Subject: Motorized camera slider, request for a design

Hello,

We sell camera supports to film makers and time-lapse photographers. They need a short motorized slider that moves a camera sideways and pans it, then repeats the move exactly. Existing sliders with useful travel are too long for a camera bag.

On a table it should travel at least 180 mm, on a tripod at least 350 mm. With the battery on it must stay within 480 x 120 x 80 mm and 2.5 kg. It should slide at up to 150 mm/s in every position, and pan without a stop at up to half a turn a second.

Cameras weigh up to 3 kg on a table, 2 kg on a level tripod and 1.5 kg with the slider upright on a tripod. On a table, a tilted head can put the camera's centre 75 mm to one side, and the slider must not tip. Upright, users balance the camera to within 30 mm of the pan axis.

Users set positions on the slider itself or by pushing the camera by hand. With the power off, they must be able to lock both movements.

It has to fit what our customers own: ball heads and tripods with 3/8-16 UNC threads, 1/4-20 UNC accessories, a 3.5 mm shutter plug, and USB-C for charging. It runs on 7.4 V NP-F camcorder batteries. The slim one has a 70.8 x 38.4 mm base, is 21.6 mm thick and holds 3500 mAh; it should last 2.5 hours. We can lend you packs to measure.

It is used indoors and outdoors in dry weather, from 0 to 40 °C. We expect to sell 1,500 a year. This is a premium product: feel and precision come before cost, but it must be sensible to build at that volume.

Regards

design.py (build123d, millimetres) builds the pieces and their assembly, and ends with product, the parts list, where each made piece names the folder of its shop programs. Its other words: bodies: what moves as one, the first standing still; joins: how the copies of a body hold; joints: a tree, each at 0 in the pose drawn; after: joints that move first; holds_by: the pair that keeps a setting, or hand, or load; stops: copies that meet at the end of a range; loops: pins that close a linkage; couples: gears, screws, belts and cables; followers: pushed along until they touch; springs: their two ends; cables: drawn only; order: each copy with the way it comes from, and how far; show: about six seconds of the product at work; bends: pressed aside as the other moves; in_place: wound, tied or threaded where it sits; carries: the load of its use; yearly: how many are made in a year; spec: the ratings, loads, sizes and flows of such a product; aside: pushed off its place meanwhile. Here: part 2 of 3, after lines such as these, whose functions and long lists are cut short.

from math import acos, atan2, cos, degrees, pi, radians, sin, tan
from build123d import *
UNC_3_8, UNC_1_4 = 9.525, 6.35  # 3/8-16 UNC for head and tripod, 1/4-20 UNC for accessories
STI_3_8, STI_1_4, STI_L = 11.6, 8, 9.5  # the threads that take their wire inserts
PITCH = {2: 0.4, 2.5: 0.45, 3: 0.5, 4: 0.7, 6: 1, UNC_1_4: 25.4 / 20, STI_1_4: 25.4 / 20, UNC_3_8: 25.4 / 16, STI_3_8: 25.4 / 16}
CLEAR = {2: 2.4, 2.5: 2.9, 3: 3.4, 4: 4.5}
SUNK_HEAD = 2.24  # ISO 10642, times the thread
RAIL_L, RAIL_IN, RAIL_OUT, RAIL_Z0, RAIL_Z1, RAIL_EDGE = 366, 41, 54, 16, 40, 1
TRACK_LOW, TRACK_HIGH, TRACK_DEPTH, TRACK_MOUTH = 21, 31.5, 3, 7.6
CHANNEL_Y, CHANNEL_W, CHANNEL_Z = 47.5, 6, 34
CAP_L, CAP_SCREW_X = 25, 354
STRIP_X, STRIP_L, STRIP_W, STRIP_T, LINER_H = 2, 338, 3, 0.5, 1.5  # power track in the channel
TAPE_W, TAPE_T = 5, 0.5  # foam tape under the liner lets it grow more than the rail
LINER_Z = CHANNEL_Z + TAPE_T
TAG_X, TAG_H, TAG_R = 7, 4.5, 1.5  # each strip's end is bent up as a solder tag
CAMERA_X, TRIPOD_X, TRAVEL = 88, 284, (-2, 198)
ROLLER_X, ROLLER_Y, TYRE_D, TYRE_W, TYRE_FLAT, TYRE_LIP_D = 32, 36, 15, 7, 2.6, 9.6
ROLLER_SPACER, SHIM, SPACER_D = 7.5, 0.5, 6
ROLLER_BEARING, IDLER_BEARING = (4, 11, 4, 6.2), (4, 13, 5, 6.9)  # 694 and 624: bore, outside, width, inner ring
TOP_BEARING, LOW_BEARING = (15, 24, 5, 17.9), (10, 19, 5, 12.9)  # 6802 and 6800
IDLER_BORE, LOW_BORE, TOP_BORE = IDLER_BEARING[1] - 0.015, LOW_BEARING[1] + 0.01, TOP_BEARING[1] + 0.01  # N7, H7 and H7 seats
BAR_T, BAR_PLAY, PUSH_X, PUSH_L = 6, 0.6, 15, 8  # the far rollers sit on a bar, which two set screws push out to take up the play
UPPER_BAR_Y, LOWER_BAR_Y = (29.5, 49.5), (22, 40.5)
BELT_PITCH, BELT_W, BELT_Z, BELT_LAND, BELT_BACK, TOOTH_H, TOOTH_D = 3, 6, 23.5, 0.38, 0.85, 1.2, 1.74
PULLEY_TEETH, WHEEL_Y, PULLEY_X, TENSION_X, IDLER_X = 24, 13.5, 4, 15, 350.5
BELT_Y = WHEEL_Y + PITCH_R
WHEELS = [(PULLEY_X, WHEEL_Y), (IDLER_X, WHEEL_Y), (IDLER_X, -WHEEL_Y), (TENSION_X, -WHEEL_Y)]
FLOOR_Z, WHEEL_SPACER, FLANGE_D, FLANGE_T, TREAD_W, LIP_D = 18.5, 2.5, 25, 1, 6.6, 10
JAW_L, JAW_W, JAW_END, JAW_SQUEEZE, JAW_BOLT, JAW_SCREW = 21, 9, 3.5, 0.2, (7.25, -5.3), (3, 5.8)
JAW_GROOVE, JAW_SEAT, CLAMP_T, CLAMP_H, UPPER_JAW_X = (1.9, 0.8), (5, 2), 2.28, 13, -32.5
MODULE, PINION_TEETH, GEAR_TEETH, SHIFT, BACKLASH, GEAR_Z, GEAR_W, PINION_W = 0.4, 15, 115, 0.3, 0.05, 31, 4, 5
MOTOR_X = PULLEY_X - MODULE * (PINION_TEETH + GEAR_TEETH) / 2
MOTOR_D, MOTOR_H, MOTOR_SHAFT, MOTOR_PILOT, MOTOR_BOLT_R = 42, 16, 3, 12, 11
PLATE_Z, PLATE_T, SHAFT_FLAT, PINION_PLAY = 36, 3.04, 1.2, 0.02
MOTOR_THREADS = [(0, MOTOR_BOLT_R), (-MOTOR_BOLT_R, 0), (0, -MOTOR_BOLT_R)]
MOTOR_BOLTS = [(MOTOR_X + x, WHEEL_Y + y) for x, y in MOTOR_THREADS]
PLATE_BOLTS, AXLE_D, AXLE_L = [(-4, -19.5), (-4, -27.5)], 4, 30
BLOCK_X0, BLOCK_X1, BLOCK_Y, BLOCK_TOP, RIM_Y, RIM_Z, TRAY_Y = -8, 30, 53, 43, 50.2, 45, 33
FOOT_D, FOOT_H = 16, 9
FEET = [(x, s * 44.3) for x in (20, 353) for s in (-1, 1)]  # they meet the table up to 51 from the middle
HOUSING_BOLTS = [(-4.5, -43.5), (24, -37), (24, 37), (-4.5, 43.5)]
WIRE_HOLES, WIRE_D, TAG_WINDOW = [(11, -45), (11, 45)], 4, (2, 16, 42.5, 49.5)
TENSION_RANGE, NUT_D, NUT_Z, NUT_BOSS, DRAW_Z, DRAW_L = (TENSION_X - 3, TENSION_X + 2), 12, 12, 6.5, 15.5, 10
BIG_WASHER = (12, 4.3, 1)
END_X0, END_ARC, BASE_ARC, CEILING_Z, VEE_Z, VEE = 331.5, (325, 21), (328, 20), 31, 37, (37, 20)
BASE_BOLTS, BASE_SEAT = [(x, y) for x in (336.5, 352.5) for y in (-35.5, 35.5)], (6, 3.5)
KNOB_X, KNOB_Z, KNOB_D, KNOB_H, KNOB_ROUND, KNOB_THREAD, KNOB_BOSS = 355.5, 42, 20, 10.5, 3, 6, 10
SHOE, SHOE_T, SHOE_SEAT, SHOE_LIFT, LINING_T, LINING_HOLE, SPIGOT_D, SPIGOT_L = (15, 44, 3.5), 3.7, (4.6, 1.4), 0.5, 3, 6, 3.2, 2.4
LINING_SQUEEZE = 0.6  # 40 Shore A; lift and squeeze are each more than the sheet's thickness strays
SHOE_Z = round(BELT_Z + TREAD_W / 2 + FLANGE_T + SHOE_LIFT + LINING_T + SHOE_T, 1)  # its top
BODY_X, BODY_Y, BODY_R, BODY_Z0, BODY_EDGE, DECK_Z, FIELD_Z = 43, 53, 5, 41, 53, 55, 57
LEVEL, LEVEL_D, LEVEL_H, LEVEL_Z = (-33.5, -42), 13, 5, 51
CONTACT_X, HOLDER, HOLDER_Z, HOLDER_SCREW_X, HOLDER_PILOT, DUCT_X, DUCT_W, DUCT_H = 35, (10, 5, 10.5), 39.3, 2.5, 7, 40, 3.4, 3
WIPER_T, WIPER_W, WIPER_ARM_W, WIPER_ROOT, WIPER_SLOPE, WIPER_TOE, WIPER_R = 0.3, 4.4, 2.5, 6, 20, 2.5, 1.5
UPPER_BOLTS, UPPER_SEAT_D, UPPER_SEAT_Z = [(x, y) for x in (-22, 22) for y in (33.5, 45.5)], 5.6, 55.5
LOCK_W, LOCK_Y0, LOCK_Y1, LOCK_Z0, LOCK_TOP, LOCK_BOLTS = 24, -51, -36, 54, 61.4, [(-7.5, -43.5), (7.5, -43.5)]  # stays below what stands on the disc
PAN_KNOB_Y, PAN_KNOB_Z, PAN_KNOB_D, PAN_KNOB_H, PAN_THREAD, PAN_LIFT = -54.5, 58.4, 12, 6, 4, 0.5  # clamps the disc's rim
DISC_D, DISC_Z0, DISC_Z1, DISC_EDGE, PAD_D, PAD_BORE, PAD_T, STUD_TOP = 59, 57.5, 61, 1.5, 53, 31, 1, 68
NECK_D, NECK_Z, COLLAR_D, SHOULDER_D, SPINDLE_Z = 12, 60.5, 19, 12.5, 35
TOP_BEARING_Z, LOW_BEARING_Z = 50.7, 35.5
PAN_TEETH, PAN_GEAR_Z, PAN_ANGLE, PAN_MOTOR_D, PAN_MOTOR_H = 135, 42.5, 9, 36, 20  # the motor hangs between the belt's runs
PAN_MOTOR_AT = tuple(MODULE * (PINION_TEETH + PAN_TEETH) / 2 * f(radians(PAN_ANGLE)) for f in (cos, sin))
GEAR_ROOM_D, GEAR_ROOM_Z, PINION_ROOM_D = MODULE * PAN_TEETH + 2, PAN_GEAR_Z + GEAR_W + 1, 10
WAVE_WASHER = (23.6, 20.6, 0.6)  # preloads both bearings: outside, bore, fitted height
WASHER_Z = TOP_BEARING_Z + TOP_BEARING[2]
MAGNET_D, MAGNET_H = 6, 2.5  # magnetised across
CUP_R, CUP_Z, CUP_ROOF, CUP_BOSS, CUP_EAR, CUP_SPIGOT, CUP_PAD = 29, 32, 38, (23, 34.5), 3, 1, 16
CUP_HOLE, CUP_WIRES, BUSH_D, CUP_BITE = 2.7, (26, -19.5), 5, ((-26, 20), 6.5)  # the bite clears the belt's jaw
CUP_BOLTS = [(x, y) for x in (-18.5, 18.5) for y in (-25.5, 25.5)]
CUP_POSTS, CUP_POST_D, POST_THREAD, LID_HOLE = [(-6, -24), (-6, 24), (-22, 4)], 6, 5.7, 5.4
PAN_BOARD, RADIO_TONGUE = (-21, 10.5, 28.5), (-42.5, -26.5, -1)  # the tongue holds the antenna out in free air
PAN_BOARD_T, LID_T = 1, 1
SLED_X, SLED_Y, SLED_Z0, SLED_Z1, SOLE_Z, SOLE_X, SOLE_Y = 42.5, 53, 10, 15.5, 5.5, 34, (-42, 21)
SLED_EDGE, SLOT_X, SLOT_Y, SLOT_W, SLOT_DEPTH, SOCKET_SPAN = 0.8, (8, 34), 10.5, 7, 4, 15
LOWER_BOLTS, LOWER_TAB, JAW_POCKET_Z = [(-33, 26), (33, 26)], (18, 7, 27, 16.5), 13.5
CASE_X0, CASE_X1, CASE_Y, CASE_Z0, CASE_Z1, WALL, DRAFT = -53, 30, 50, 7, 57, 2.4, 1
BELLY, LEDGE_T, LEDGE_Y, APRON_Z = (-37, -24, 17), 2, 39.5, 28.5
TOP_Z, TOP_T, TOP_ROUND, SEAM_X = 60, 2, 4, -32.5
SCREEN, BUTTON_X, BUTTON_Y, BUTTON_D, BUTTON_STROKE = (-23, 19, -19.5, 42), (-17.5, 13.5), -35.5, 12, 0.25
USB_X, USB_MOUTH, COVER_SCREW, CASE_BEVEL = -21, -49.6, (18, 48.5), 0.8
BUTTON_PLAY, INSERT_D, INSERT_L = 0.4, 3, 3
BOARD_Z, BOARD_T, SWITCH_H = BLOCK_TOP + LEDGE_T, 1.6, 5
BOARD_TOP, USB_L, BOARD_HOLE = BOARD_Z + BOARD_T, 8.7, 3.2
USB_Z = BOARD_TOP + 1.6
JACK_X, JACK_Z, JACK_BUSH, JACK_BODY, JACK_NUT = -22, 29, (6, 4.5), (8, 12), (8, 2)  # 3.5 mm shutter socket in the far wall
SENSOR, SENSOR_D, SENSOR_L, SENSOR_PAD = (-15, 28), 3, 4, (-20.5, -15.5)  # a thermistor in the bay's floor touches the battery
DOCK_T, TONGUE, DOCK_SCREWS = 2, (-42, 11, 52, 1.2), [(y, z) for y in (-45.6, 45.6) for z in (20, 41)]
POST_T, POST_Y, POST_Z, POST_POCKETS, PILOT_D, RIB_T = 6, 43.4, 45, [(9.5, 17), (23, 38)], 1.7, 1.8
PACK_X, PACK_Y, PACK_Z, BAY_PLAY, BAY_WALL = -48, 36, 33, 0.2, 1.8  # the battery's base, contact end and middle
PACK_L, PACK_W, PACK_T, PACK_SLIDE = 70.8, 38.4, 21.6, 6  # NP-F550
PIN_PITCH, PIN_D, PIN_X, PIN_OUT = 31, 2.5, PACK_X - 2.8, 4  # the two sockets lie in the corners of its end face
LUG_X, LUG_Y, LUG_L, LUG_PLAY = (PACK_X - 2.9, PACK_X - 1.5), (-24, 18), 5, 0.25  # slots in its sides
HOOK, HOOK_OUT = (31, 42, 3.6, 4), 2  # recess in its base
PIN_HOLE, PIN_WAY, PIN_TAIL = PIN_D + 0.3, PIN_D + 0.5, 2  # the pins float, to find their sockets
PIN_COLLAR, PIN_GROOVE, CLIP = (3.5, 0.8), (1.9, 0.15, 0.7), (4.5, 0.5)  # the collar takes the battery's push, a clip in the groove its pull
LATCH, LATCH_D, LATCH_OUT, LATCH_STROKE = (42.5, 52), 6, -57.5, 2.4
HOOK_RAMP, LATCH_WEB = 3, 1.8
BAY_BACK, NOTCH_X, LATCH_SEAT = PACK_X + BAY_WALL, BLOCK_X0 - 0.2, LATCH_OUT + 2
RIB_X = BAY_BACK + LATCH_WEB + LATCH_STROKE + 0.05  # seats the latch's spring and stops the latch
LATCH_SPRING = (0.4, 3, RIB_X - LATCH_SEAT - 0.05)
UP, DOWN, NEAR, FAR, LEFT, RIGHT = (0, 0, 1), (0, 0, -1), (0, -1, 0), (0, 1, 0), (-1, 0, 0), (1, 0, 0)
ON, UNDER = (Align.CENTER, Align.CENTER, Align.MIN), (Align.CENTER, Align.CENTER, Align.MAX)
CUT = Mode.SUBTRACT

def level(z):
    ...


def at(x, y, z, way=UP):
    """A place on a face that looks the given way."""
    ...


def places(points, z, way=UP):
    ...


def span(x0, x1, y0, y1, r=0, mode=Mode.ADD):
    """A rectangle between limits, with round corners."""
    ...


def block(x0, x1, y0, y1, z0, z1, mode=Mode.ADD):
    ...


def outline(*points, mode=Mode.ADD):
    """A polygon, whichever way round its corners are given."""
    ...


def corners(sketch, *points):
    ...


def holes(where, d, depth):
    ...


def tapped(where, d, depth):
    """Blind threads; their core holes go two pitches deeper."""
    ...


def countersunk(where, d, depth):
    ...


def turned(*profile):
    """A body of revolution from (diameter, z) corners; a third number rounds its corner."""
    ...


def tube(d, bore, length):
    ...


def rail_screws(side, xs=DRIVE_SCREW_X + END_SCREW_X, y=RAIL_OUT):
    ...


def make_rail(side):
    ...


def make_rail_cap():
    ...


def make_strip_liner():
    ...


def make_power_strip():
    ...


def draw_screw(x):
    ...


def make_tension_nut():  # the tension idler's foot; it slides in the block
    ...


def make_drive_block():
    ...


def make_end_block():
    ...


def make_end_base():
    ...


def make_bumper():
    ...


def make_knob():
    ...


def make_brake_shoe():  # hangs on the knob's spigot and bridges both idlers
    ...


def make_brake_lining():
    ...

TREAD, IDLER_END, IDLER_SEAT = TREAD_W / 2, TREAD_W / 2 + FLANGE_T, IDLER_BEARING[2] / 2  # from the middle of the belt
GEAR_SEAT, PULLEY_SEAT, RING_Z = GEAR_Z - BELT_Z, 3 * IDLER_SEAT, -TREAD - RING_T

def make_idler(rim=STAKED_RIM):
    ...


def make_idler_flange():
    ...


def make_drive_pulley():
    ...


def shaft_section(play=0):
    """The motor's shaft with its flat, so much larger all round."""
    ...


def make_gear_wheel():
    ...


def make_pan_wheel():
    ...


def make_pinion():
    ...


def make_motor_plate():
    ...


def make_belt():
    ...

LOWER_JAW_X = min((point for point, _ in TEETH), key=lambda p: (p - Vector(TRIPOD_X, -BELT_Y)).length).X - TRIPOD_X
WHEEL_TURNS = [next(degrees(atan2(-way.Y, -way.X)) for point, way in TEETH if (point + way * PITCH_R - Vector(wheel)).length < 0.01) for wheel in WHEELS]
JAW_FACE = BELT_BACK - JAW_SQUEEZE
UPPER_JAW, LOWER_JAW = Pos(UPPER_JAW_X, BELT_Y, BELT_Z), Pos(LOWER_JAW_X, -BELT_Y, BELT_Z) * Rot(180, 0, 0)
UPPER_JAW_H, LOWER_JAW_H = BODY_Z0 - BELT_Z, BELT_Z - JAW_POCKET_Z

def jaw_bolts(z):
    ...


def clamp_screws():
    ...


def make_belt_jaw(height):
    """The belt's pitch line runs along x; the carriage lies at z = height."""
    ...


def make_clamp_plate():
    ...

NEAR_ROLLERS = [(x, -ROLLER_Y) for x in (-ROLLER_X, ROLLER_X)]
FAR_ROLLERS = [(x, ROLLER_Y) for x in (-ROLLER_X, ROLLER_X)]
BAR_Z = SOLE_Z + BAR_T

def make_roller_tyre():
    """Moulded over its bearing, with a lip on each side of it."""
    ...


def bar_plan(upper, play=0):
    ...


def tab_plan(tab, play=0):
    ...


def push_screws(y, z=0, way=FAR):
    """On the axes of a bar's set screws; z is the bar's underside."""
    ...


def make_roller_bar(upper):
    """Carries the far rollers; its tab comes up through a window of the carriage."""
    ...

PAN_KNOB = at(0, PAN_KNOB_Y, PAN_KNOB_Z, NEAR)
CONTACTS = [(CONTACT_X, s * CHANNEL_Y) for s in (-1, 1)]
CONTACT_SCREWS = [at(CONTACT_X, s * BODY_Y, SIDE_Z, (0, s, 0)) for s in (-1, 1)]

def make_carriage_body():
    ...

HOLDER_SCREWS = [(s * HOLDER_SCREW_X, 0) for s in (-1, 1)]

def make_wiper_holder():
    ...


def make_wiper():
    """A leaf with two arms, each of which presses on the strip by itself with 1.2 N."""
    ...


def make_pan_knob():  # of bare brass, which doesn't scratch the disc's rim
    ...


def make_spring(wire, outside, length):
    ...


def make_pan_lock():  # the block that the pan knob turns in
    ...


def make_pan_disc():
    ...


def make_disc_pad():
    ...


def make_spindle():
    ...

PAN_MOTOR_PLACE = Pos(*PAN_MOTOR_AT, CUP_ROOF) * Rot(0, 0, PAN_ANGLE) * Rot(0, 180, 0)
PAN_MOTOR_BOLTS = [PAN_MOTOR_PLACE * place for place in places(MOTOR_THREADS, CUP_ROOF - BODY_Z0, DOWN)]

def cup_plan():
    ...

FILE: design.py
def make_motor_cup():  # shuts the gears in, and holds the low bearing, the pan motor and its board
    top = BODY_Z0 + CUP_SPIGOT
    with BuildPart() as cup:
        extrude(level(CUP_ROOF) * cup_plan(), BODY_Z0 - CUP_ROOF)
        with Locations((0, 0, BODY_Z0)):
            Cylinder(GEAR_ROOM_D / 2, CUP_SPIGOT, align=ON)
        with Locations((0, 0, CUP_ROOF)):
            Cylinder(CUP_BOSS[0] / 2, CUP_ROOF - CUP_BOSS[1], align=UNDER)
        with Locations(*places(CUP_POSTS, CUP_ROOF)):
            Cylinder(CUP_POST_D / 2, CUP_ROOF - CUP_Z, align=UNDER)
        holes([at(*CUP_BITE[0], top)], 2 * CUP_BITE[1], top - CUP_ROOF)
        holes([at(0, 0, top)], LOW_BORE, top - LOW_BEARING_Z)
        holes([at(0, 0, top)], LOW_BEARING[1] - 2.5, top - CUP_Z)
        holes([at(*PAN_MOTOR_AT, top)], MOTOR_PILOT + 0.03, top - CUP_ROOF)
        countersunk(PAN_MOTOR_BOLTS, 3, BODY_Z0 - CUP_ROOF)
        holes([at(*CUP_WIRES, BODY_Z0)], BUSH_D, BODY_Z0 - CUP_ROOF)
        holes(places(CUP_BOLTS, BODY_Z0), CLEAR[2.5], BODY_Z0 - CUP_ROOF)
        tapped(places(CUP_POSTS, CUP_Z, DOWN), 2.5, POST_THREAD)
    return cup.part


def pan_board_plan():
    (x0, x1, y), (tip, near, far), (u, v) = PAN_BOARD, RADIO_TONGUE, CUP_POSTS[2]
    with BuildSketch() as plan:
        outline((x1, -y), (x1, y), (x0, y), (x0, v + 4.5), (u - 4.5, v + 4.5), (u - 4.5, far), (tip, far), (tip, near), (x0, near), (x0 + y + near, -y))
        fillet(plan.vertices(), 1.5)
    return plan.sketch


def make_cup_sheet(thickness, hole):  # the pan board, and the lid that is stuck under it, clear of its screws
    with BuildPart() as sheet:
        extrude(pan_board_plan(), thickness)
        holes(places(CUP_POSTS, thickness), hole, thickness)
    return sheet.part


SOCKETS = [((0, 0), STI_3_8), ((-SOCKET_SPAN, 0), STI_1_4), ((SOCKET_SPAN, 0), STI_1_4)]


def make_tripod_plate():
    with BuildPart() as plate:
        with BuildSketch(level(SLED_Z0)):
            span(-SLED_X, SLED_X, -SLED_Y, SLED_Y, 3)
        extrude(amount=SLED_Z1 - SLED_Z0)
        chamfer(plate.edges().group_by(Axis.Z)[-1], SLED_EDGE)
        with BuildSketch(level(SOLE_Z)) as sole:  # bears on the tripod's head
            outline((-SOLE_X, SOLE_Y[1]), (-SOLE_X, -20), (-SOLE_X - 4, -30), (-SOLE_X - 4, SOLE_Y[0]), (SOLE_X + 4, SOLE_Y[0]), (SOLE_X + 4, -30), (SOLE_X, -20), (SOLE_X, SOLE_Y[1]))
            fillet(corners(sole, (-SOLE_X, -20), (SOLE_X, -20)), 10)
        extrude(amount=SLED_Z0 - SOLE_Z)
        extrude(level(SOLE_Z) * bar_plan(False, BAR_PLAY), BAR_T, mode=CUT)
        extrude(level(SOLE_Z) * tab_plan(LOWER_TAB, BAR_PLAY), SLED_Z1 - SOLE_Z, mode=CUT)
        with BuildSketch(level(SLED_Z1)):
            with GridLocations(sum(SLOT_X), 2 * SLOT_Y, 2, 2):
                SlotOverall(SLOT_X[1] - SLOT_X[0], SLOT_W)
        extrude(amount=-SLOT_DEPTH, mode=CUT)
        with BuildSketch(level(JAW_POCKET_Z)):
            span(LOWER_JAW_X - JAW_L / 2 - 2, LOWER_JAW_X + JAW_L / 2 + 2, -BELT_Y - 4.5, -BELT_Y + JAW_W + 1, 3.5)
        extrude(amount=SLED_Z1 - JAW_POCKET_Z, mode=CUT)
        holes([LOWER_JAW * bolt for bolt in jaw_bolts(LOWER_JAW_H)], 2.5, JAW_POCKET_Z - SOLE_Z)
        holes(places(FAR_ROLLERS + NEAR_ROLLERS, SLED_Z1), SPACER_D + 2 * BAR_PLAY, SLED_Z1 - BAR_Z)
        holes(places(NEAR_ROLLERS, BAR_Z), 4, BAR_T)
        holes(places(LOWER_BOLTS, SLED_Z1), 4, SLED_Z1 - BAR_Z)
        for point, d in SOCKETS:
            holes([at(*point, SLED_Z1)], d, SLED_Z1 - SOLE_Z)
    return plate.part


# Control unit

def case_y(z):
    """The housing's drafted side at a height."""
    return CASE_Y - (CASE_Z1 - z) * tan(radians(DRAFT))


def case_form(inset):
    """The housing's outside, or the room that lies so far inside it."""
    x0, x1, z1 = BELLY
    with BuildPart() as form:
        with BuildSketch(level(CASE_Z1)) as plan:
            span(CASE_X0 - 10, CASE_X1 - inset, inset - CASE_Y, CASE_Y - inset)
            fillet(plan.vertices().group_by(Axis.X)[-1], 4 - inset)
        extrude(amount=CASE_Z0 - CASE_Z1, taper=DRAFT)
        with BuildSketch(Plane.XZ) as side:
            knee, waist = (x0 - inset / 3, CASE_Z0 + inset), (x1 - inset / 3, z1 + inset)
            outline((CASE_X0, CASE_Z0 + inset), knee, waist, (CASE_X1, z1 + inset), (CASE_X1, CASE_Z1), (CASE_X0, CASE_Z1))
            fillet(corners(side, knee), 8 - inset)
            fillet(corners(side, waist), 8 + inset)
        extrude(amount=CASE_Y, both=True, mode=Mode.INTERSECT)
    return form.part


def case_notch():
    """What the drive block takes out of the housing."""
    with BuildPart() as notch:
        with BuildSketch(level(BLOCK_TOP)):
            span(NOTCH_X, CASE_X1 + 10, -CASE_Y - 10, CASE_Y + 10)
        extrude(amount=-BLOCK_TOP, taper=-2)
    return notch.part


def tongue_form(side, inner, outer):
    """End view of a tongue of the dock, between two depths under the housing's side."""
    _, z0, z1, _ = TONGUE
    return [(side * (case_y(z) - depth), z) for depth, z in ((inner, z0), (outer, z0), (outer, z1), (inner, z1))]


def cover_screws(y):
    return [at(COVER_SCREW[0], s * y, COVER_SCREW[1], (0, s, 0)) for s in (-1, 1)]


def dock_screws(x):
    return [at(x, y, z, LEFT) for y, z in DOCK_SCREWS]


def post_cores():
    """Pilot holes of the dock's screws, and the pockets that keep their posts thin"""
    with BuildPart() as cores:
        with Locations(*dock_screws(CASE_X0)):
            Cylinder(PILOT_D / 2, POST_T + 0.5, align=UNDER)
        with BuildSketch(Plane.YZ.offset(CASE_X0)):
            for y in {y for y, _ in DOCK_SCREWS}:
                for z0, z1 in POST_POCKETS:
                    span(y - 1, y + 1, z0, z1, 0.6)
        extrude(amount=POST_T - 2, taper=DRAFT)
    return cores.part

def side_openings():
    """What the two side slides of the mould form: seats of the dock's tongues, sockets and screw holes."""
    with BuildPart() as cuts:
        for side in (-1, 1):
            with BuildSketch(Plane.YZ.offset(CASE_X0)):
                outline(*tongue_form(side, TONGUE[3], -2))
            extrude(amount=TONGUE[0] - CASE_X0)
        with BuildSketch(Plane.XZ.offset(CASE_Y - WALL - 0.5)):
            with Locations((USB_X, USB_Z)):
                SlotOverall(11, 4)
        extrude(amount=4)
        with Locations(*cover_screws(CASE_Y + 1)):
            Cylinder(1.2, 4, align=UNDER)
        with Locations(at(JACK_X, CASE_Y + 0.5, JACK_Z, FAR)):
            Cylinder(JACK_BUSH[0] / 2 + 0.15, 4, align=UNDER)
    return cuts.part


def make_housing():
    with BuildPart() as inner:  # ledges, posts and the spring's rib
        with BuildSketch(level(BLOCK_TOP)):
            outline((NOTCH_X, LEDGE_Y), (20, LEDGE_Y), (20, TRAY_Y), (CASE_X1, TRAY_Y), (CASE_X1, CASE_Y), (NOTCH_X, CASE_Y))
            mirror(about=Plane.XZ)
        extrude(amount=LEDGE_T)
        for side in (-1, 1):
            with BuildSketch(level(POST_Z)):
                span(CASE_X0 - 1, CASE_X0 + POST_T, side * POST_Y, side * CASE_Y)
            extrude(amount=CASE_Z0 - POST_Z, taper=-0.6)
        with BuildSketch(level(LATCH[1] + 4)):
            span(RIB_X, RIB_X + RIB_T, LATCH[0] - 3, CASE_Y)
        extrude(amount=CASE_Z0 - LATCH[1] - 4, taper=-0.6)
        add(case_form(WALL / 2), mode=Mode.INTERSECT)
    with BuildPart() as housing:
        add(case_form(0))
        chamfer(housing.edges().group_by(Axis.Z)[-1].sort_by(Axis.X)[1:], CASE_BEVEL)
        add(case_form(WALL), mode=CUT)
        add(inner.part)
        add(case_notch(), mode=CUT)
        with BuildSketch(level(BLOCK_TOP)):  # apron over the gears
            span(CASE_X1 - WALL + 0.1, CASE_X1 - 0.3, -TRAY_Y + 0.3, TRAY_Y - 0.3)
        extrude(amount=APRON_Z - BLOCK_TOP, taper=DRAFT)
        holes(places(HOUSING_BOLTS, BOARD_Z), CLEAR[3], LEDGE_T)
        with Locations(*places(WIRE_HOLES, BLOCK_TOP)):  # bushes of the track's leads
            Cylinder(WIRE_D / 2 - 0.1, BLOCK_TOP - RAIL_Z1 - 1, align=UNDER)
        holes(places(WIRE_HOLES, BOARD_Z), 1.8, BOARD_Z - RAIL_Z1)
        add(post_cores(), mode=CUT)
        add(side_openings(), mode=CUT)
    return housing.part


def top_section(less=0):
    """End view of the two top covers, so much smaller all round."""
    y, z0, z1 = CASE_Y - less, CASE_Z1 + less, TOP_Z - less
    with BuildSketch() as section:
        with BuildLine():
            Polyline((y, z0 + 0.5), (y, z0), (y - 4 + 2 * less, z0), (y - 5 + 2 * less, TOP_Z - TOP_T + less), (0, TOP_Z - TOP_T + less))
            Line((0, z1), (y - TOP_ROUND, z1))
            TangentArc((y - TOP_ROUND, z1), (y, z0 + 0.5), tangent=(1, 0))
            mirror(about=Plane.YZ)
        make_face()
    return section.sketch


def lug_cores(side):
    """Seat of a side screw's insert, and the window that keeps its lug thin under the top"""
    face = side * (CASE_Y - WALL)
    with BuildPart() as cores:
        with BuildSketch(Plane((COVER_SCREW[0], face, CASE_Z1 - 2.5), x_dir=RIGHT, z_dir=(0, -side, 0))):
            RectangleRounded(4.4, 5, 0.5)
        extrude(amount=4, taper=DRAFT)
        with Locations(at(COVER_SCREW[0], face, COVER_SCREW[1], (0, side, 0))):
            Cylinder(INSERT_D / 2, 4, align=UNDER)
    return cores.part


def make_screen_cover():
    under = TOP_Z - TOP_T
    with BuildPart() as cover:
        extrude(Plane.YZ.offset(SEAM_X + 0.15) * top_section(), CASE_X1 - SEAM_X - 0.15, dir=RIGHT)
        block(CASE_X1 - WALL, CASE_X1, -CASE_Y + 3, CASE_Y - 3, CASE_Z1, under)
        with BuildSketch(level(CASE_Z1)) as plan:
            span(SEAM_X, CASE_X1, -CASE_Y, CASE_Y)
            fillet(plan.vertices().group_by(Axis.X)[-1], 4)
        extrude(amount=TOP_Z - CASE_Z1, mode=Mode.INTERSECT)
        with BuildSketch(Plane.XZ):
            outline((CASE_X1 - 1.5, TOP_Z), (CASE_X1, TOP_Z), (CASE_X1, TOP_Z - 1.5))
        extrude(amount=CASE_Y, both=True, mode=CUT)
        block(SEAM_X - 3, SEAM_X + 2.5, -40, -15, under - 1.7, under)  # tongue under the dock's roof
        with BuildSketch(level(under)):  # lugs for the side screws
            for side in (-1, 1):
                span(COVER_SCREW[0] - 3.5, COVER_SCREW[0] + 3.5, side * (CASE_Y - WALL - 3.8), side * (CASE_Y - WALL - 0.05))
        extrude(amount=BOARD_Z + 0.5 - under, taper=DRAFT)
        add([lug_cores(side) for side in (-1, 1)], mode=CUT)
        with BuildSketch(level(under)):
            span(*SCREEN, 1.5)
            with Locations(*[(x, BUTTON_Y) for x in BUTTON_X]):
                Circle(BUTTON_D / 2 + 0.25)
        extrude(amount=TOP_T, mode=CUT)
    return cover.part


def make_button():
    """z = 0 is the cover's underside. It stands on its switch; the flange keeps it in, with play to spare."""
    stem, flange = BOARD_TOP + SWITCH_H - (TOP_Z - TOP_T), -BUTTON_PLAY
    return turned((0, stem), (2.8, stem), (3, 0.4), (BUTTON_D - 3, 0.4), (BUTTON_D - 3, flange - 1), (BUTTON_D + 2, flange - 1), (BUTTON_D + 2, flange),
                  (BUTTON_D, flange), (BUTTON_D, TOP_T - 0.2), (BUTTON_D - 0.8, TOP_T + 0.2), (0, TOP_T + 0.2))


def bay_plan(more):
    """End view of the battery bay, so much larger all round."""
    with BuildSketch() as plan:
        span(PACK_Y - PACK_L - PACK_SLIDE - more, PACK_Y + more, PACK_Z - PACK_W / 2 - more, PACK_Z + PACK_W / 2 + more)
    return plan.sketch


def lugs(x0, x1, y0=0, y1=0, deep=1.2, mode=Mode.ADD):
    """The four places where the bay's lugs reach into the battery's sides."""
    for y in LUG_Y:
        for side in (-1, 1):
            block(x0, x1, y - LUG_L / 2 + y0, y + LUG_L / 2 + y1, PACK_Z + side * (PACK_W / 2 - deep), PACK_Z + side * (PACK_W / 2 + BAY_PLAY + 0.1), mode)


PINS = [at(PIN_X, PACK_Y + BAY_PLAY + BAY_WALL, PACK_Z + s * PIN_PITCH / 2, FAR) for s in (-1, 1)]


def pin_cores(length=20):
    """The pins' holes in the bay's wall; the mould's cores reach them through the far tongue"""
    return [place * turned((0, -BAY_WALL - 0.1), (PIN_HOLE, -BAY_WALL - 0.1), (PIN_HOLE, 0), (PIN_WAY, 0), (PIN_WAY + length / 50, length), (0, length)) for place in PINS]


def make_battery_dock():
    face = CASE_X0 - DOCK_T
    back = Plane.YZ.offset(CASE_X0)
    with BuildPart() as dock:
        with BuildSketch(back):
            outline((-case_y(CASE_Z0), CASE_Z0), (case_y(CASE_Z0), CASE_Z0), (CASE_Y, CASE_Z1), (CASE_Y - 5, TOP_Z - TOP_T), (5 - CASE_Y, TOP_Z - TOP_T), (-CASE_Y, CASE_Z1))
            add(top_section())
        extrude(amount=DOCK_T - 1.2, dir=LEFT)
        extrude(dock.faces().sort_by(Axis.X)[0], 1.2, taper=40)
        loft([back * top_section(), Plane.YZ.offset(SEAM_X - 0.15) * top_section(0.2)])
        for side in (-1, 1):
            with BuildSketch(back):
                outline(*tongue_form(side, TONGUE[3] - 0.05, 0))
            extrude(amount=TONGUE[0] - CASE_X0 - 0.2, taper=0.6)
        extrude(back * bay_plan(BAY_PLAY + BAY_WALL), BAY_BACK - CASE_X0, taper=DRAFT)
        with BuildSketch(back):  # guide of the latch, open below for the pin's tail
            with Locations(LATCH):
                Circle(LATCH_D / 2 + 1.7)
            span(0, CASE_Y, 0, LATCH[1] - 1, mode=CUT)
        extrude(amount=BAY_BACK - CASE_X0, taper=DRAFT)
        extrude(Plane.YZ.offset(PACK_X) * bay_plan(BAY_PLAY), face - PACK_X, taper=-0.6, mode=CUT)
        lugs(*LUG_X)
        lugs(LUG_X[1], BAY_BACK, mode=CUT)
        block(PACK_X, BAY_BACK, HOOK[0] - HOOK[2] / 2 - 0.2, HOOK[0] + HOOK[2] / 2 + 0.2, HOOK[1] - HOOK[3] / 2 - 0.2, HOOK[1] + HOOK[3] / 2 + 0.2, CUT)
        with Locations(at(face, *LATCH, RIGHT)):
            Cone(LATCH_D / 2 + 0.15, LATCH_D / 2 + 0.25, BAY_BACK - face, align=ON, mode=CUT)
        holes(dock_screws(face), 2.4, DOCK_T)
        holes([at(PACK_X, *SENSOR, LEFT)], SENSOR_D + 0.1, BAY_WALL)
        add(pin_cores(), mode=CUT)
    return dock.part


def make_battery_latch():
    """Button, web and hook in one."""
    y, z, wide, high = HOOK
    with BuildPart() as latch:
        with BuildSketch(Plane.YZ.offset(BAY_BACK)):
            SlotCenterPoint(((y + LATCH[0]) / 2, (z + LATCH[1]) / 2), LATCH, LATCH_D + 2)
        extrude(amount=LATCH_WEB)
        with Locations(at(BAY_BACK, *LATCH, LEFT)):
            Cone(LATCH_D / 2, LATCH_D / 2 - 0.12, BAY_BACK - LATCH_OUT, align=ON)
        chamfer(latch.faces().sort_by(Axis.X)[0].edges(), 0.6)
        with BuildSketch(Plane.YZ.offset(BAY_BACK)):
            span(y - wide / 2, y + wide / 2, z - high / 2, z + high / 2)
        extrude(amount=-BAY_WALL - HOOK_OUT, taper=DRAFT)
        with BuildSketch(level(z)):  # the battery rides in over this ramp
            tip, side = PACK_X - HOOK_OUT, y - wide / 2
            outline((tip, side), (PACK_X + 0.2, side), (tip, side + HOOK_RAMP))
        extrude(amount=high / 2, both=True, mode=CUT)
        with Locations(at(LATCH_SEAT, *LATCH, RIGHT)):
            Cone(1.6, 1.75, BAY_BACK + LATCH_WEB - LATCH_SEAT, align=ON, mode=CUT)
    return latch.part


def pin_profile():
    """From the tip in the battery to the solder tail; z = 0 is the back of the bay's wall."""
    tip, collar = -BAY_WALL - BAY_PLAY - PIN_OUT, -BAY_WALL - PIN_COLLAR[1]
    return [(PIN_D - 0.6, tip), (PIN_D, tip + 0.5), (PIN_D, collar), (PIN_COLLAR[0], collar), (PIN_COLLAR[0], -BAY_WALL), (PIN_D, -BAY_WALL), (PIN_D, PIN_TAIL)]


def make_battery_pin():
    profile, (d, z0, z1) = pin_profile(), PIN_GROOVE
    with BuildPart() as pin:
        add(turned((0, profile[0][1]), *profile, (0, PIN_TAIL)))
        add(Pos(0, 0, z0) * tube(PIN_D + 1, d, z1 - z0), mode=CUT)
    return pin.part


def board_plan():
    with BuildSketch() as plan:
        outline((-43, -42.5), (-30, -42.5), (-30, -47), (2, -47), (2, -42.5), (27.3, -42.5), (27.3, 42.5), (-0.5, 42.5), (-0.5, -10.5), (-43, -10.5))
        fillet(plan.vertices(), 1.5)
    return plan.sketch


def make_main_board():
    with BuildPart() as board:
        extrude(board_plan(), BOARD_T)
        holes(places(HOUSING_BOLTS[:3], BOARD_T), BOARD_HOLE, BOARD_T)
    return board.part


# Bought parts: their outsides only

def make_screw(kind, d, length):
    if kind == "set":
        return turned((0, -length), (d, -length), (d, 0), (0, 0))
    shank = [(0, -length), (d, -length)]
    head = {"sunk": [(d, (1 - SUNK_HEAD) * d / 2), (SUNK_HEAD * d, 0), (0, 0)],
            "button": [(d, 0), (1.9 * d, 0), (1.9 * d, 0.1 * d), (1.5 * d, 0.38 * d), (0.8 * d, 0.55 * d), (0, 0.55 * d)],
            "cap": [(d, 0), (1.83 * d, 0), (1.83 * d, d), (0, d)],
            "pan": [(d, 0), (1.9 * d, 0), (1.9 * d, 0.48 * d), (1.25 * d, 0.83 * d), (0, 0.83 * d)]}[kind]
    with BuildPart() as screw:
        add(turned(*shank, *head))
        with BuildSketch(level(head[-1][1])):
            RegularPolygon(0.31 * d, 6, major_radius=False)
        extrude(amount=-0.35 * d, mode=CUT)
    return screw.part


def make_clip():
    """An E-clip, open toward -x."""
    with BuildPart() as clip:
        add(tube(CLIP[0], PIN_GROOVE[0], CLIP[1]))
        block(-CLIP[0], 0, -PIN_GROOVE[0] / 2, PIN_GROOVE[0] / 2, 0, CLIP[1], CUT)
    return clip.part


def make_jack():
    """z = 0 is the wall's inside."""
    (bush, out), (d, length) = JACK_BUSH, JACK_BODY
    return turned((0, -length), (d, -length), (d, 0), (bush, 0), (bush, out), (3.6, out), (3.6, out - 14), (0, out - 14))


def make_cable_bush():
    neck = CUP_ROOF - BODY_Z0
    return turned((3.6, neck - 0.8), (BUSH_D + 2, neck - 0.8), (BUSH_D + 2, neck), (BUSH_D + 0.1, neck), (BUSH_D + 0.1, 0), (3.6, 0))


def make_bearing(bore, d, width, ring):
    """The inner and the outer ring; the shields stand 0.3 back."""
    shield, race = ring + 0.2, 0.6 * ring + 0.4 * d
    return tube(ring, bore, width), turned((race, 0), (d, 0), (d, width), (race, width), (race, width - 0.3), (shield, width - 0.3), (shield, 0.3), (race, 0.3))


def make_motor(d, h):
    with BuildPart() as motor:
        add(turned((0, 6), (MOTOR_SHAFT + 0.1, 6), (MOTOR_SHAFT + 0.1, -1.5), (MOTOR_PILOT, -1.5), (MOTOR_PILOT, 0), (d, 0), (d, h - 1), (d - 2, h), (0, h)))
        holes(places(MOTOR_THREADS, 0, DOWN), 3, 6)
    return motor.part


def make_display():
    x0, x1, y0, y1 = SCREEN
    with BuildPart() as display:
        block(x0 - 2, x1 + 2, y0 - 4, y1 + 1.5, -2, 0)
        with BuildSketch():
            span(x0 + 0.2, x1 - 0.2, y0 + 0.2, y1 - 0.2, 1.3)
        extrude(amount=TOP_T - 0.1)
    return display.part


def make_usb_socket():
    """The USB-C mouth, 8.34 x 2.56, looks toward -y; z = 0 is the board."""
    with BuildPart() as socket:
        with BuildSketch(Plane.XZ):
            with Locations((0, 1.6)):
                RectangleRounded(8.94, 3.2, 1.3)
        extrude(amount=-USB_L)
        with BuildSketch(Plane.XZ):
            with Locations((0, 1.6)):
                SlotOverall(8.34, 2.56)
                Rectangle(6.7, 0.7, mode=CUT)
        extrude(amount=-6.2, mode=CUT)
    return socket.part


def make_switch():
    with BuildPart() as switch:
        Box(6, 6, 3.5, align=ON)
        holes([at(0, 0, 3.5)], 3.6, 1 + BUTTON_STROKE)
    return switch.part


def make_battery():
    """Two cells side by side, with the slots, sockets and recess of the NP-F fitting."""
    back, z0, z1 = PACK_X - PACK_T, PACK_Z - PACK_W / 2, PACK_Z + PACK_W / 2
    with BuildPart() as pack:
        with BuildSketch(Plane.XZ.offset(-PACK_Y)) as section:
            span(back, PACK_X, z0, z1)
            fillet(section.vertices().group_by(Axis.X)[0], 9)
        extrude(amount=PACK_L)
        fillet(pack.edges().filter_by_position(Axis.X, back - 1, PACK_X - 1).filter_by(Axis.Y, reverse=True), 0.8)
        with BuildSketch(Plane.XZ.offset(PACK_L - PACK_Y)):
            outline((back, PACK_Z - 1.8), (back + 2.2, PACK_Z - 0.6), (back + 2.2, PACK_Z + 0.6), (back, PACK_Z + 1.8))
        extrude(amount=-0.75 * PACK_L, mode=CUT)
        lugs(LUG_X[0] - LUG_PLAY, LUG_X[1] + LUG_PLAY, -BAY_PLAY, PACK_SLIDE + 0.5, 1.4, CUT)
        lugs(LUG_X[0] - LUG_PLAY, PACK_X, PACK_SLIDE - 0.5, PACK_SLIDE + 0.5, 1.4, CUT)
        holes(PINS, PIN_D, BAY_WALL + BAY_PLAY + PIN_OUT + 1)
        holes(PINS, PIN_COLLAR[0] + 0.4, BAY_WALL + PIN_COLLAR[1] + 0.2)
        block(PACK_X - HOOK_OUT - 0.5, PACK_X, HOOK[0] - HOOK[2] / 2 - 0.5, HOOK[0] + HOOK[2] / 2 + 0.2, HOOK[1] - HOOK[3] / 2 - 0.4, HOOK[1] + HOOK[3] / 2 + 0.4, CUT)
    return pack.part


if __name__ == "__main__":
    camera, tripod, flip = Pos(CAMERA_X, 0, 0), Pos(TRIPOD_X, 0, 0), Rot(180, 0, 0)
    sides = (-1, 1)
    rollers = [camera * Pos(x, y, TRACK_HIGH) * flip for x, y in NEAR_ROLLERS + FAR_ROLLERS] + [tripod * Pos(x, y, TRACK_LOW) for x, y in NEAR_ROLLERS + FAR_ROLLERS]
    idlers = [Pos(x, y, BELT_Z) * Rot(0, 0, turn) for (x, y), turn in zip(WHEELS[1:], WHEEL_TURNS[1:])]
    pulley, motor = Pos(*WHEELS[0], 0), Pos(MOTOR_X, WHEEL_Y, 0)
    pinion = motor * Pos(0, 0, GEAR_Z - 0.5)
    jaws = [camera * UPPER_JAW, tripod * LOWER_JAW]
    pan_pinion = camera * Pos(*PAN_MOTOR_AT, PAN_GEAR_Z - 0.5) * Rot(0, 0, PAN_ANGLE)
    roller_seat, step = -ROLLER_BEARING[2] / 2, WHEEL_SPACER + IDLER_BEARING[2]
    wheel_bearings = [Pos(x, y, BELT_Z - IDLER_SEAT) for x, y in WHEELS[1:] + WHEELS[:1]] + [pulley * Pos(0, 0, BELT_Z + IDLER_SEAT)]
    holders = [camera * Pos(x, y, HOLDER_Z) for x, y in CONTACTS]
    jack = at(JACK_X, case_y(JACK_Z), JACK_Z, (0, 1, -tan(radians(DRAFT))))
    pushers = [camera * place for place in push_screws(UPPER_BAR_Y[0] - BAR_PLAY + PUSH_L, BODY_Z0)] + [tripod * place for place in push_screws(SOLE_Y[1] + PUSH_L, SOLE_Z)]
    socket_z = (SOLE_Z + SLED_Z1 - STI_L) / 2
    motor_z, lid_z = PLATE_Z + PLATE_T, CUP_Z - PAN_BOARD_T - LID_T

    tyre, idler, bumper, cap, button, pin = make_roller_tyre(), make_idler(), make_bumper(), make_rail_cap(), make_button(), make_battery_pin()

    liner, strip, clamp, wiper, switch = make_strip_liner(), make_power_strip(), make_clamp_plate(), make_wiper(), make_switch()
    flange, wiper_holder, small_gear = make_idler_flange(), make_wiper_holder(), make_pinion()
    roller_in, roller_out = make_bearing(*ROLLER_BEARING)
    wheel_in, wheel_out = make_bearing(*IDLER_BEARING)
    top_in, top_out = make_bearing(*TOP_BEARING)
    low_in, low_out = make_bearing(*LOW_BEARING)

    assembly = Compound(children=[
        Pos() * make_drive_block(),  # Drive block-1
        Pos() * make_rail(-1),  # Near rail-1
        Pos() * make_rail(1),  # Far rail-1
        *[place * make_screw("sunk", 3, 20) for s in sides for place in rail_screws(s)],  # Rail screw
        *[Pos(STRIP_X + STRIP_L / 2, s * CHANNEL_Y, CHANNEL_Z) * Box(STRIP_L, TAPE_W, TAPE_T, align=ON) for s in sides],  # Liner tape
        *[Pos(STRIP_X, s * CHANNEL_Y, LINER_Z) * liner for s in sides],  # Strip liner
        *[Pos(TAG_X, s * CHANNEL_Y, LINER_Z + LINER_H - STRIP_T) * strip for s in sides],  # Power strip
        *[Pos(CAP_SCREW_X, s * CHANNEL_Y, CHANNEL_Z) * cap for s in sides],  # Rail cap
        *[Pos(CAP_SCREW_X, s * CHANNEL_Y, RAIL_Z1) * make_screw("sunk", 2, 10) for s in sides],  # Cap screw
        Pos() * make_end_block(),  # End block-1
        Pos() * make_end_base(),  # End base-1
        *[place * make_screw("cap", 3, 12) for place in places(BASE_BOLTS, FOOT_H + BASE_SEAT[1], DOWN)],  # Base screw
        *[Pos(END_X0, s * (ROLLER_Y - 0.5), (TRACK_LOW + TRACK_HIGH) / 2 + 0.5) * Rot(0, -90, 90) * bumper for s in sides],  # Bumper
        *[Pos(x, y, FOOT_H) * turned((0, 0), (FOOT_D, 0), (FOOT_D - 2.6, -FOOT_H), (0, -FOOT_H)) for x, y in FEET],  # Foot
        Pos(KNOB_X, 0, KNOB_Z) * make_knob(),  # Brake knob-1
        Pos(KNOB_X, 0, SHOE_Z - SHOE_T) * make_brake_shoe(),  # Brake shoe-1
        Pos(KNOB_X, 0, SHOE_Z - SHOE_T - LINING_T) * make_brake_lining(),  # Brake lining-1
        at(KNOB_X, 0, SHOE_Z - SPIGOT_L, DOWN) * make_screw("pan", 2, 5),  # Shoe screw-1

        *[place * idler for place in idlers],  # Idler
        *[place * Pos(0, 0, RING_Z) * flange for place in idlers],  # Idler flange
        *[Pos(x, y, FLOOR_Z) * tube(SPACER_D, 4.1, WHEEL_SPACER) for x, y in WHEELS[1:3] + WHEELS[:1]],  # Wheel spacer
        *[place * wheel_in for place in wheel_bearings],  # Wheel bearing inner
        *[place * wheel_out for place in wheel_bearings],  # Wheel bearing outer
        *[Pos(x, y, FLOOR_Z + step) * make_screw("button", 4, 12) for x, y in WHEELS[1:3]],  # Idler screw
        Pos(*WHEELS[3], 0) * make_tension_nut(),  # Tension nut-1
        Pos(*WHEELS[3], FLOOR_Z + step) * tube(SPACER_D, 4.1, SHIM),  # Idler shim-1
        Pos(*WHEELS[3], FLOOR_Z + step + SHIM) * make_screw("button", 4, 10),  # Axle screw-1
        at(*WHEELS[3], FOOT_H, DOWN) * tube(*BIG_WASHER),  # Tension washer-1
        at(*WHEELS[3], FOOT_H - BIG_WASHER[2], DOWN) * make_screw("button", 4, 8),  # Tension screw-1
        draw_screw(TENSION_X + NUT_D / 2 + DRAW_L) * make_screw("set", 3, DRAW_L),  # Draw screw-1
        pulley * Pos(0, 0, BELT_Z) * Rot(0, 0, WHEEL_TURNS[0]) * make_drive_pulley(),  # Drive pulley-1
        pulley * Pos(0, 0, GEAR_Z) * make_gear_wheel(),  # Gear wheel-1
        pulley * Pos(0, 0, FOOT_H + 0.5) * tube(AXLE_D, 0, AXLE_L),  # Pulley axle-1
        pulley * Pos(0, 0, BELT_Z + PULLEY_SEAT) * tube(SPACER_D, 4.1, PLATE_Z - BELT_Z - PULLEY_SEAT),  # Pulley spacer-1
        Pos(0, 0, PLATE_Z) * make_motor_plate(),  # Motor plate-1
        *[place * make_screw("button", 3, 8) for place in places(PLATE_BOLTS, motor_z)],  # Plate screw
        motor * Pos(0, 0, motor_z) * make_motor(MOTOR_D, MOTOR_H),  # Slide motor-1
        pinion * extrude(shaft_section(), motor_z + 6 - GEAR_Z + 0.5),  # Motor shaft-1
        *[place * small_gear for place in (pinion, pan_pinion)],  # Pinion
        *[place * make_screw("button", 3, 8) for place in places(MOTOR_BOLTS, PLATE_Z, DOWN)],  # Motor screw
        Pos(0, 0, BELT_Z) * make_belt(),  # Belt-1

        *[place * tyre for place in rollers],  # Roller tyre
        *[place * Pos(0, 0, roller_seat) * roller_in for place in rollers],  # Roller bearing inner
        *[place * Pos(0, 0, roller_seat) * roller_out for place in rollers],  # Roller bearing outer
        *[place * Pos(0, 0, roller_seat - ROLLER_SPACER) * tube(SPACER_D, 4.1, ROLLER_SPACER) for place in rollers],  # Roller spacer
        *[place * Pos(0, 0, roller_seat + ROLLER_BEARING[2]) * tube(SPACER_D, 4.1, SHIM) for place in rollers],  # Roller shim
        *[place * Pos(0, 0, roller_seat + ROLLER_BEARING[2] + SHIM) * make_screw("button", 4, 18) for place in rollers],  # Roller screw
        *[place * make_screw("set", 3, PUSH_L) for place in pushers],  # Push screw
        jaws[0] * make_belt_jaw(UPPER_JAW_H),  # Upper jaw-1
        jaws[1] * make_belt_jaw(LOWER_JAW_H),  # Lower jaw-1
        *[jaws[0] * place * make_screw("button", 2.5, 25) for place in jaw_bolts(JAW_SEAT[1] - JAW_END)],  # Upper jaw screw
        *[jaws[1] * place * make_screw("button", 2.5, 16) for place in jaw_bolts(JAW_SEAT[1] - JAW_END)],  # Lower jaw screw
        *[jaw * Plane((0, JAW_FACE, 0), x_dir=LEFT, z_dir=FAR).location * clamp for jaw in jaws],  # Clamp plate
        *[jaw * place * make_screw("cap", 2, 12) for jaw in jaws for place in clamp_screws()],  # Clamp screw

        camera * make_carriage_body(),  # Carriage body-1
        camera * Pos(0, 0, BODY_Z0) * make_roller_bar(True),  # Upper roller bar-1
        *[camera * place * make_screw("button", 2.5, 14) for place in places(UPPER_BOLTS, UPPER_SEAT_Z)],  # Upper bar screw
        camera * Pos(*LEVEL, LEVEL_Z) * turned((0, 0), (LEVEL_D, 0), (LEVEL_D, LEVEL_H - 0.6), (LEVEL_D - 1.2, LEVEL_H), (0, LEVEL_H)),  # Level-1
        *[place * wiper_holder for place in holders],  # Wiper holder
        *[place * Pos(0, 0, -WIPER_T) * wiper for place in holders],  # Wiper
        *[holder * place * make_screw("pan", 2.2, 6.5) for holder in holders for place in places(HOLDER_SCREWS, -WIPER_T, DOWN)],  # Wiper screw
        *[camera * place * Pos(0, 0, CHANNEL_Y + HOLDER[1] / 2 + 3 - BODY_Y) * make_screw("set", 3, 3) for place in CONTACT_SCREWS],  # Contact screw
        camera * make_pan_lock(),  # Pan lock-1
        *[camera * place * make_screw("sunk", 3, 12) for place in places(LOCK_BOLTS, LOCK_TOP)],  # Lock screw
        camera * PAN_KNOB * make_pan_knob(),  # Pan knob-1
        camera * make_spindle(),  # Spindle-1
        camera * make_pan_disc(),  # Pan disc-1
        camera * Pos(0, 0, DISC_Z1) * make_disc_pad(),  # Disc pad-1
        camera * Pos(0, 0, WASHER_Z) * tube(*WAVE_WASHER),  # Wave washer-1
        camera * Pos(0, 0, TOP_BEARING_Z) * top_in,  # Top bearing inner-1
        camera * Pos(0, 0, TOP_BEARING_Z) * top_out,  # Top bearing outer-1
        camera * Pos(0, 0, LOW_BEARING_Z) * low_in,  # Low bearing inner-1
        camera * Pos(0, 0, LOW_BEARING_Z) * low_out,  # Low bearing outer-1
        camera * Pos(0, 0, PAN_GEAR_Z) * Rot(0, 0, PAN_ANGLE) * make_pan_wheel(),  # Pan wheel-1
        camera * PAN_MOTOR_PLACE * make_motor(PAN_MOTOR_D, PAN_MOTOR_H),  # Pan motor-1
        pan_pinion * Pos(0, 0, CUP_ROOF - 6 - PAN_GEAR_Z + 0.5) * extrude(shaft_section(), PAN_GEAR_Z - 0.5 + PINION_W - CUP_ROOF + 6),  # Pan shaft-1
        *[camera * place * make_screw("sunk", 3, 8) for place in PAN_MOTOR_BOLTS],  # Pan motor screw
        camera * Pos(0, 0, SPINDLE_Z) * tube(MAGNET_D, 0, MAGNET_H),  # Encoder magnet-1
        camera * make_motor_cup(),  # Motor cup-1
        camera * Pos(*CUP_WIRES, BODY_Z0) * make_cable_bush(),  # Cable bush-1
        camera * Pos(0, 0, lid_z + LID_T) * make_cup_sheet(PAN_BOARD_T, CUP_HOLE),  # Pan board-1
        camera * Pos(0, 0, lid_z) * make_cup_sheet(LID_T, LID_HOLE),  # Cup lid-1
        *[camera * place * make_screw("button", 2.5, 8) for place in places(CUP_BOLTS, CUP_ROOF, DOWN)],  # Cup screw
        *[camera * place * make_screw("button", 2.5, 6) for place in places(CUP_POSTS, lid_z + LID_T, DOWN)],  # Pan board screw

        tripod * make_tripod_plate(),  # Tripod plate-1
        tripod * Pos(0, 0, SOLE_Z) * make_roller_bar(False),  # Lower roller bar-1
        *[tripod * place * make_screw("button", 3, 10) for place in places(LOWER_BOLTS, SLED_Z1)],  # Lower bar screw
        tripod * Pos(0, 0, socket_z) * tube(STI_3_8, UNC_3_8, STI_L),  # Tripod socket-1
        *[tripod * Pos(*point, socket_z) * tube(d, UNC_1_4, STI_L) for point, d in SOCKETS[1:]],  # Plate socket

        Pos() * make_housing(),  # Housing-1
        jack * Pos(0, 0, -WALL) * make_jack(),  # Shutter jack-1
        jack * tube(JACK_NUT[0], JACK_BUSH[0], JACK_NUT[1]),  # Jack nut-1
        Pos(0, 0, BOARD_Z) * make_main_board(),  # Main board-1
        *[place * make_screw("button", 3, 10) for place in places(HOUSING_BOLTS[:3], BOARD_TOP)],  # Board screw
        Pos(*HOUSING_BOLTS[3], BOARD_Z) * make_screw("button", 3, 8),  # Housing screw-1
        Pos(USB_X, USB_MOUTH, BOARD_TOP) * make_usb_socket(),  # USB socket-1
        *[Pos(x, BUTTON_Y, BOARD_TOP) * switch for x in BUTTON_X],  # Switch
        *[Pos(x, BUTTON_Y, BOARD_TOP + 2.5) * tube(3.5, 0, SWITCH_H - 2.5) for x in BUTTON_X],  # Switch plunger
        *[Pos(x, BUTTON_Y, TOP_Z - TOP_T) * button for x in BUTTON_X],  # Button
        Pos() * make_screen_cover(),  # Screen cover-1
        Pos(0, 0, TOP_Z - TOP_T) * make_display(),  # Display-1
        *[place * tube(INSERT_D, 2, -INSERT_L) for place in cover_screws(CASE_Y - WALL - 0.2)],  # Cover insert
        *[place * make_screw("pan", 2, 5) for place in cover_screws(case_y(COVER_SCREW[1]) + 0.02)],  # Cover screw
        Pos() * make_battery_dock(),  # Battery dock-1
        *[place * make_screw("pan", 2.2, 8) for place in dock_screws(CASE_X0 - DOCK_T)],  # Dock screw
        at(PACK_X, *SENSOR, RIGHT) * tube(SENSOR_D, 0, SENSOR_L),  # Thermistor-1
        *[place * pin for place in PINS],  # Battery pin
        *[Plane(place.position, x_dir=RIGHT, z_dir=FAR).location * Pos(0, 0, PIN_GROOVE[1] + 0.025) * make_clip() for place in PINS],  # Pin clip
        Pos() * make_battery_latch(),  # Battery latch-1
        at(LATCH_SEAT, *LATCH, RIGHT) * make_spring(*LATCH_SPRING),  # Latch spring-1
        Pos() * make_battery(),  # Battery-1
    ])

def copies(name, *numbers):
    return [f"{name}-{k}" for k in numbers]


def bearings(name, *numbers):
    return copies(name + " inner", *numbers) + copies(name + " outer", *numbers)

def put(names, way=None, travel=40):
    return {"put": [names] if isinstance(names, str) else names, **({"from": way, "travel": travel} if way else {})}


def roller_steps(numbers, way):
    steps = [put(copies("Roller spacer", *numbers), way, 15)]
    for k in numbers:  # the tyre is moulded over its bearing, and has no way in
        steps += [{"group": f"roller {k}", "steps": [put(bearings("Roller bearing", k)), put(f"Roller tyre-{k}", way, 10)]}, put(f"@roller {k}", way, 15)]
    return steps + [put(copies("Roller shim", *numbers), way, 10), put(copies("Roller screw", *numbers), way, 25)]


def idler_steps(k):
    return [{"group": f"idler {k}", "steps": [put(f"Idler-{k}"), put(f"Idler flange-{k}", DOWN, 12), put(bearings("Wheel bearing", k), DOWN, 12)]}, put(f"@idler {k}", UP)]


def lead(d, finish, points, body="frame"):
    """A wire through points; those of the camera carriage are given from its middle."""
    points = [Vector(point) + Vector(CAMERA_X * (body == "camera"), 0) for point in points]
    ways = [(b - a).normalized() for a, b in zip(points[:1] + points, points[1:] + points[-1:])]
    return {"d": d, "finish": finish, "through": [[body, *[[round(v, 2) for v in vector] for vector in pair]] for pair in zip(points, ways)]}


def made(folder, material, finish, **more):
    return {"folder": folder, "material": material, "finish": finish, **more}


def bought(name, finish, material, **more):
    return {"bought": name, "finish": finish, "material": material, **more}


def thread(male, d, start, end, pitch=None):
    return {"male": male, "d": d, "pitch": pitch or round(PITCH[d], 4), "from": start, "to": end}


def wire_insert(outside, inside):
    return [thread(male, d, (0, 0, 0), (0, 0, STI_L)) for male, d in ((True, outside), (False, inside))]


ALU, BLACK, RED, PLASTIC, STEEL = "aluminium 6061-T6", "#1b1b1d anodised", "#c8282d anodised", "#202022 plastic", "stainless steel"
POLES, DUCT_Z = ("red rubber", "black rubber"), BODY_Z0 + DUCT_H / 2
UPPER, LOWER, IDLERS, RAILS = (1, 2, 3, 4), (5, 6, 7, 8), (1, 2, 3), ((1, "Near rail-1"), (2, "Far rail-1"))
ROLLER_AXLES = [(x0 + x, y, z) for x0, z in ((CAMERA_X, TRACK_HIGH), (TRIPOD_X, TRACK_LOW)) for x, y in NEAR_ROLLERS + FAR_ROLLERS]
RATIO, PAN_RATIO, BATTERY_WAY = GEAR_TEETH / PINION_TEETH, PAN_TEETH / PINION_TEETH, (-BAY_PLAY, PACK_SLIDE + BAY_PLAY)
BRAKE_TURN = 360 * (SHOE_LIFT + LINING_SQUEEZE) / PITCH[KNOB_THREAD]
PAN_TURN = 360 * PAN_LIFT / PITCH[PAN_THREAD]
MM_A_DEGREE = PULLEY_TEETH * BELT_PITCH / 360
MOTOR_TURNS = [mm / MM_A_DEGREE * RATIO for mm in TRAVEL]  # degrees of the motor
SLIDE_MOTOR = "flat brushless servo motor 42 x 16 with absolute encoder, 7.4 V, 1200 rpm unloaded, rated 0.12 Nm at 2 A"
PAN_MOTOR = "flat brushless servo motor 36 x 20 with absolute encoder, 7.4 V, 700 rpm unloaded, rated 0.1 Nm at 1 A"
MOTOR_MOUNT = [thread(False, 3, (x, y, 0), (x, y, 6)) for x, y in MOTOR_THREADS]
LOCKED = {  # screws that a wheel turns on, or that hold a setting
    "Carriage body-1": copies("Roller screw", 1, 2) + copies("Contact screw", 1, 2) + copies("Cup screw", 1, 2, 3, 4),
    "Upper roller bar-1": copies("Roller screw", 3, 4) + copies("Push screw", 1, 2),
    "Tripod plate-1": copies("Roller screw", 5, 6), "Lower roller bar-1": copies("Roller screw", 7, 8) + copies("Push screw", 3, 4),
    "End base-1": copies("Idler screw", 1, 2), "Drive block-1": ["Draw screw-1"], "Tension nut-1": ["Axle screw-1"], "Brake knob-1": ["Shoe screw-1"]}

product = {
    "name": "Two-axis motorized camera slider",
    "yearly": 1500,
    "pieces": {
        "Near rail": made("near_rail", "aluminium 6063-T6", BLACK),  # the rails' anodising is a hard one
        "Far rail": made("far_rail", "aluminium 6063-T6", BLACK),
        "Rail cap": made("rail_cap", ALU, BLACK),
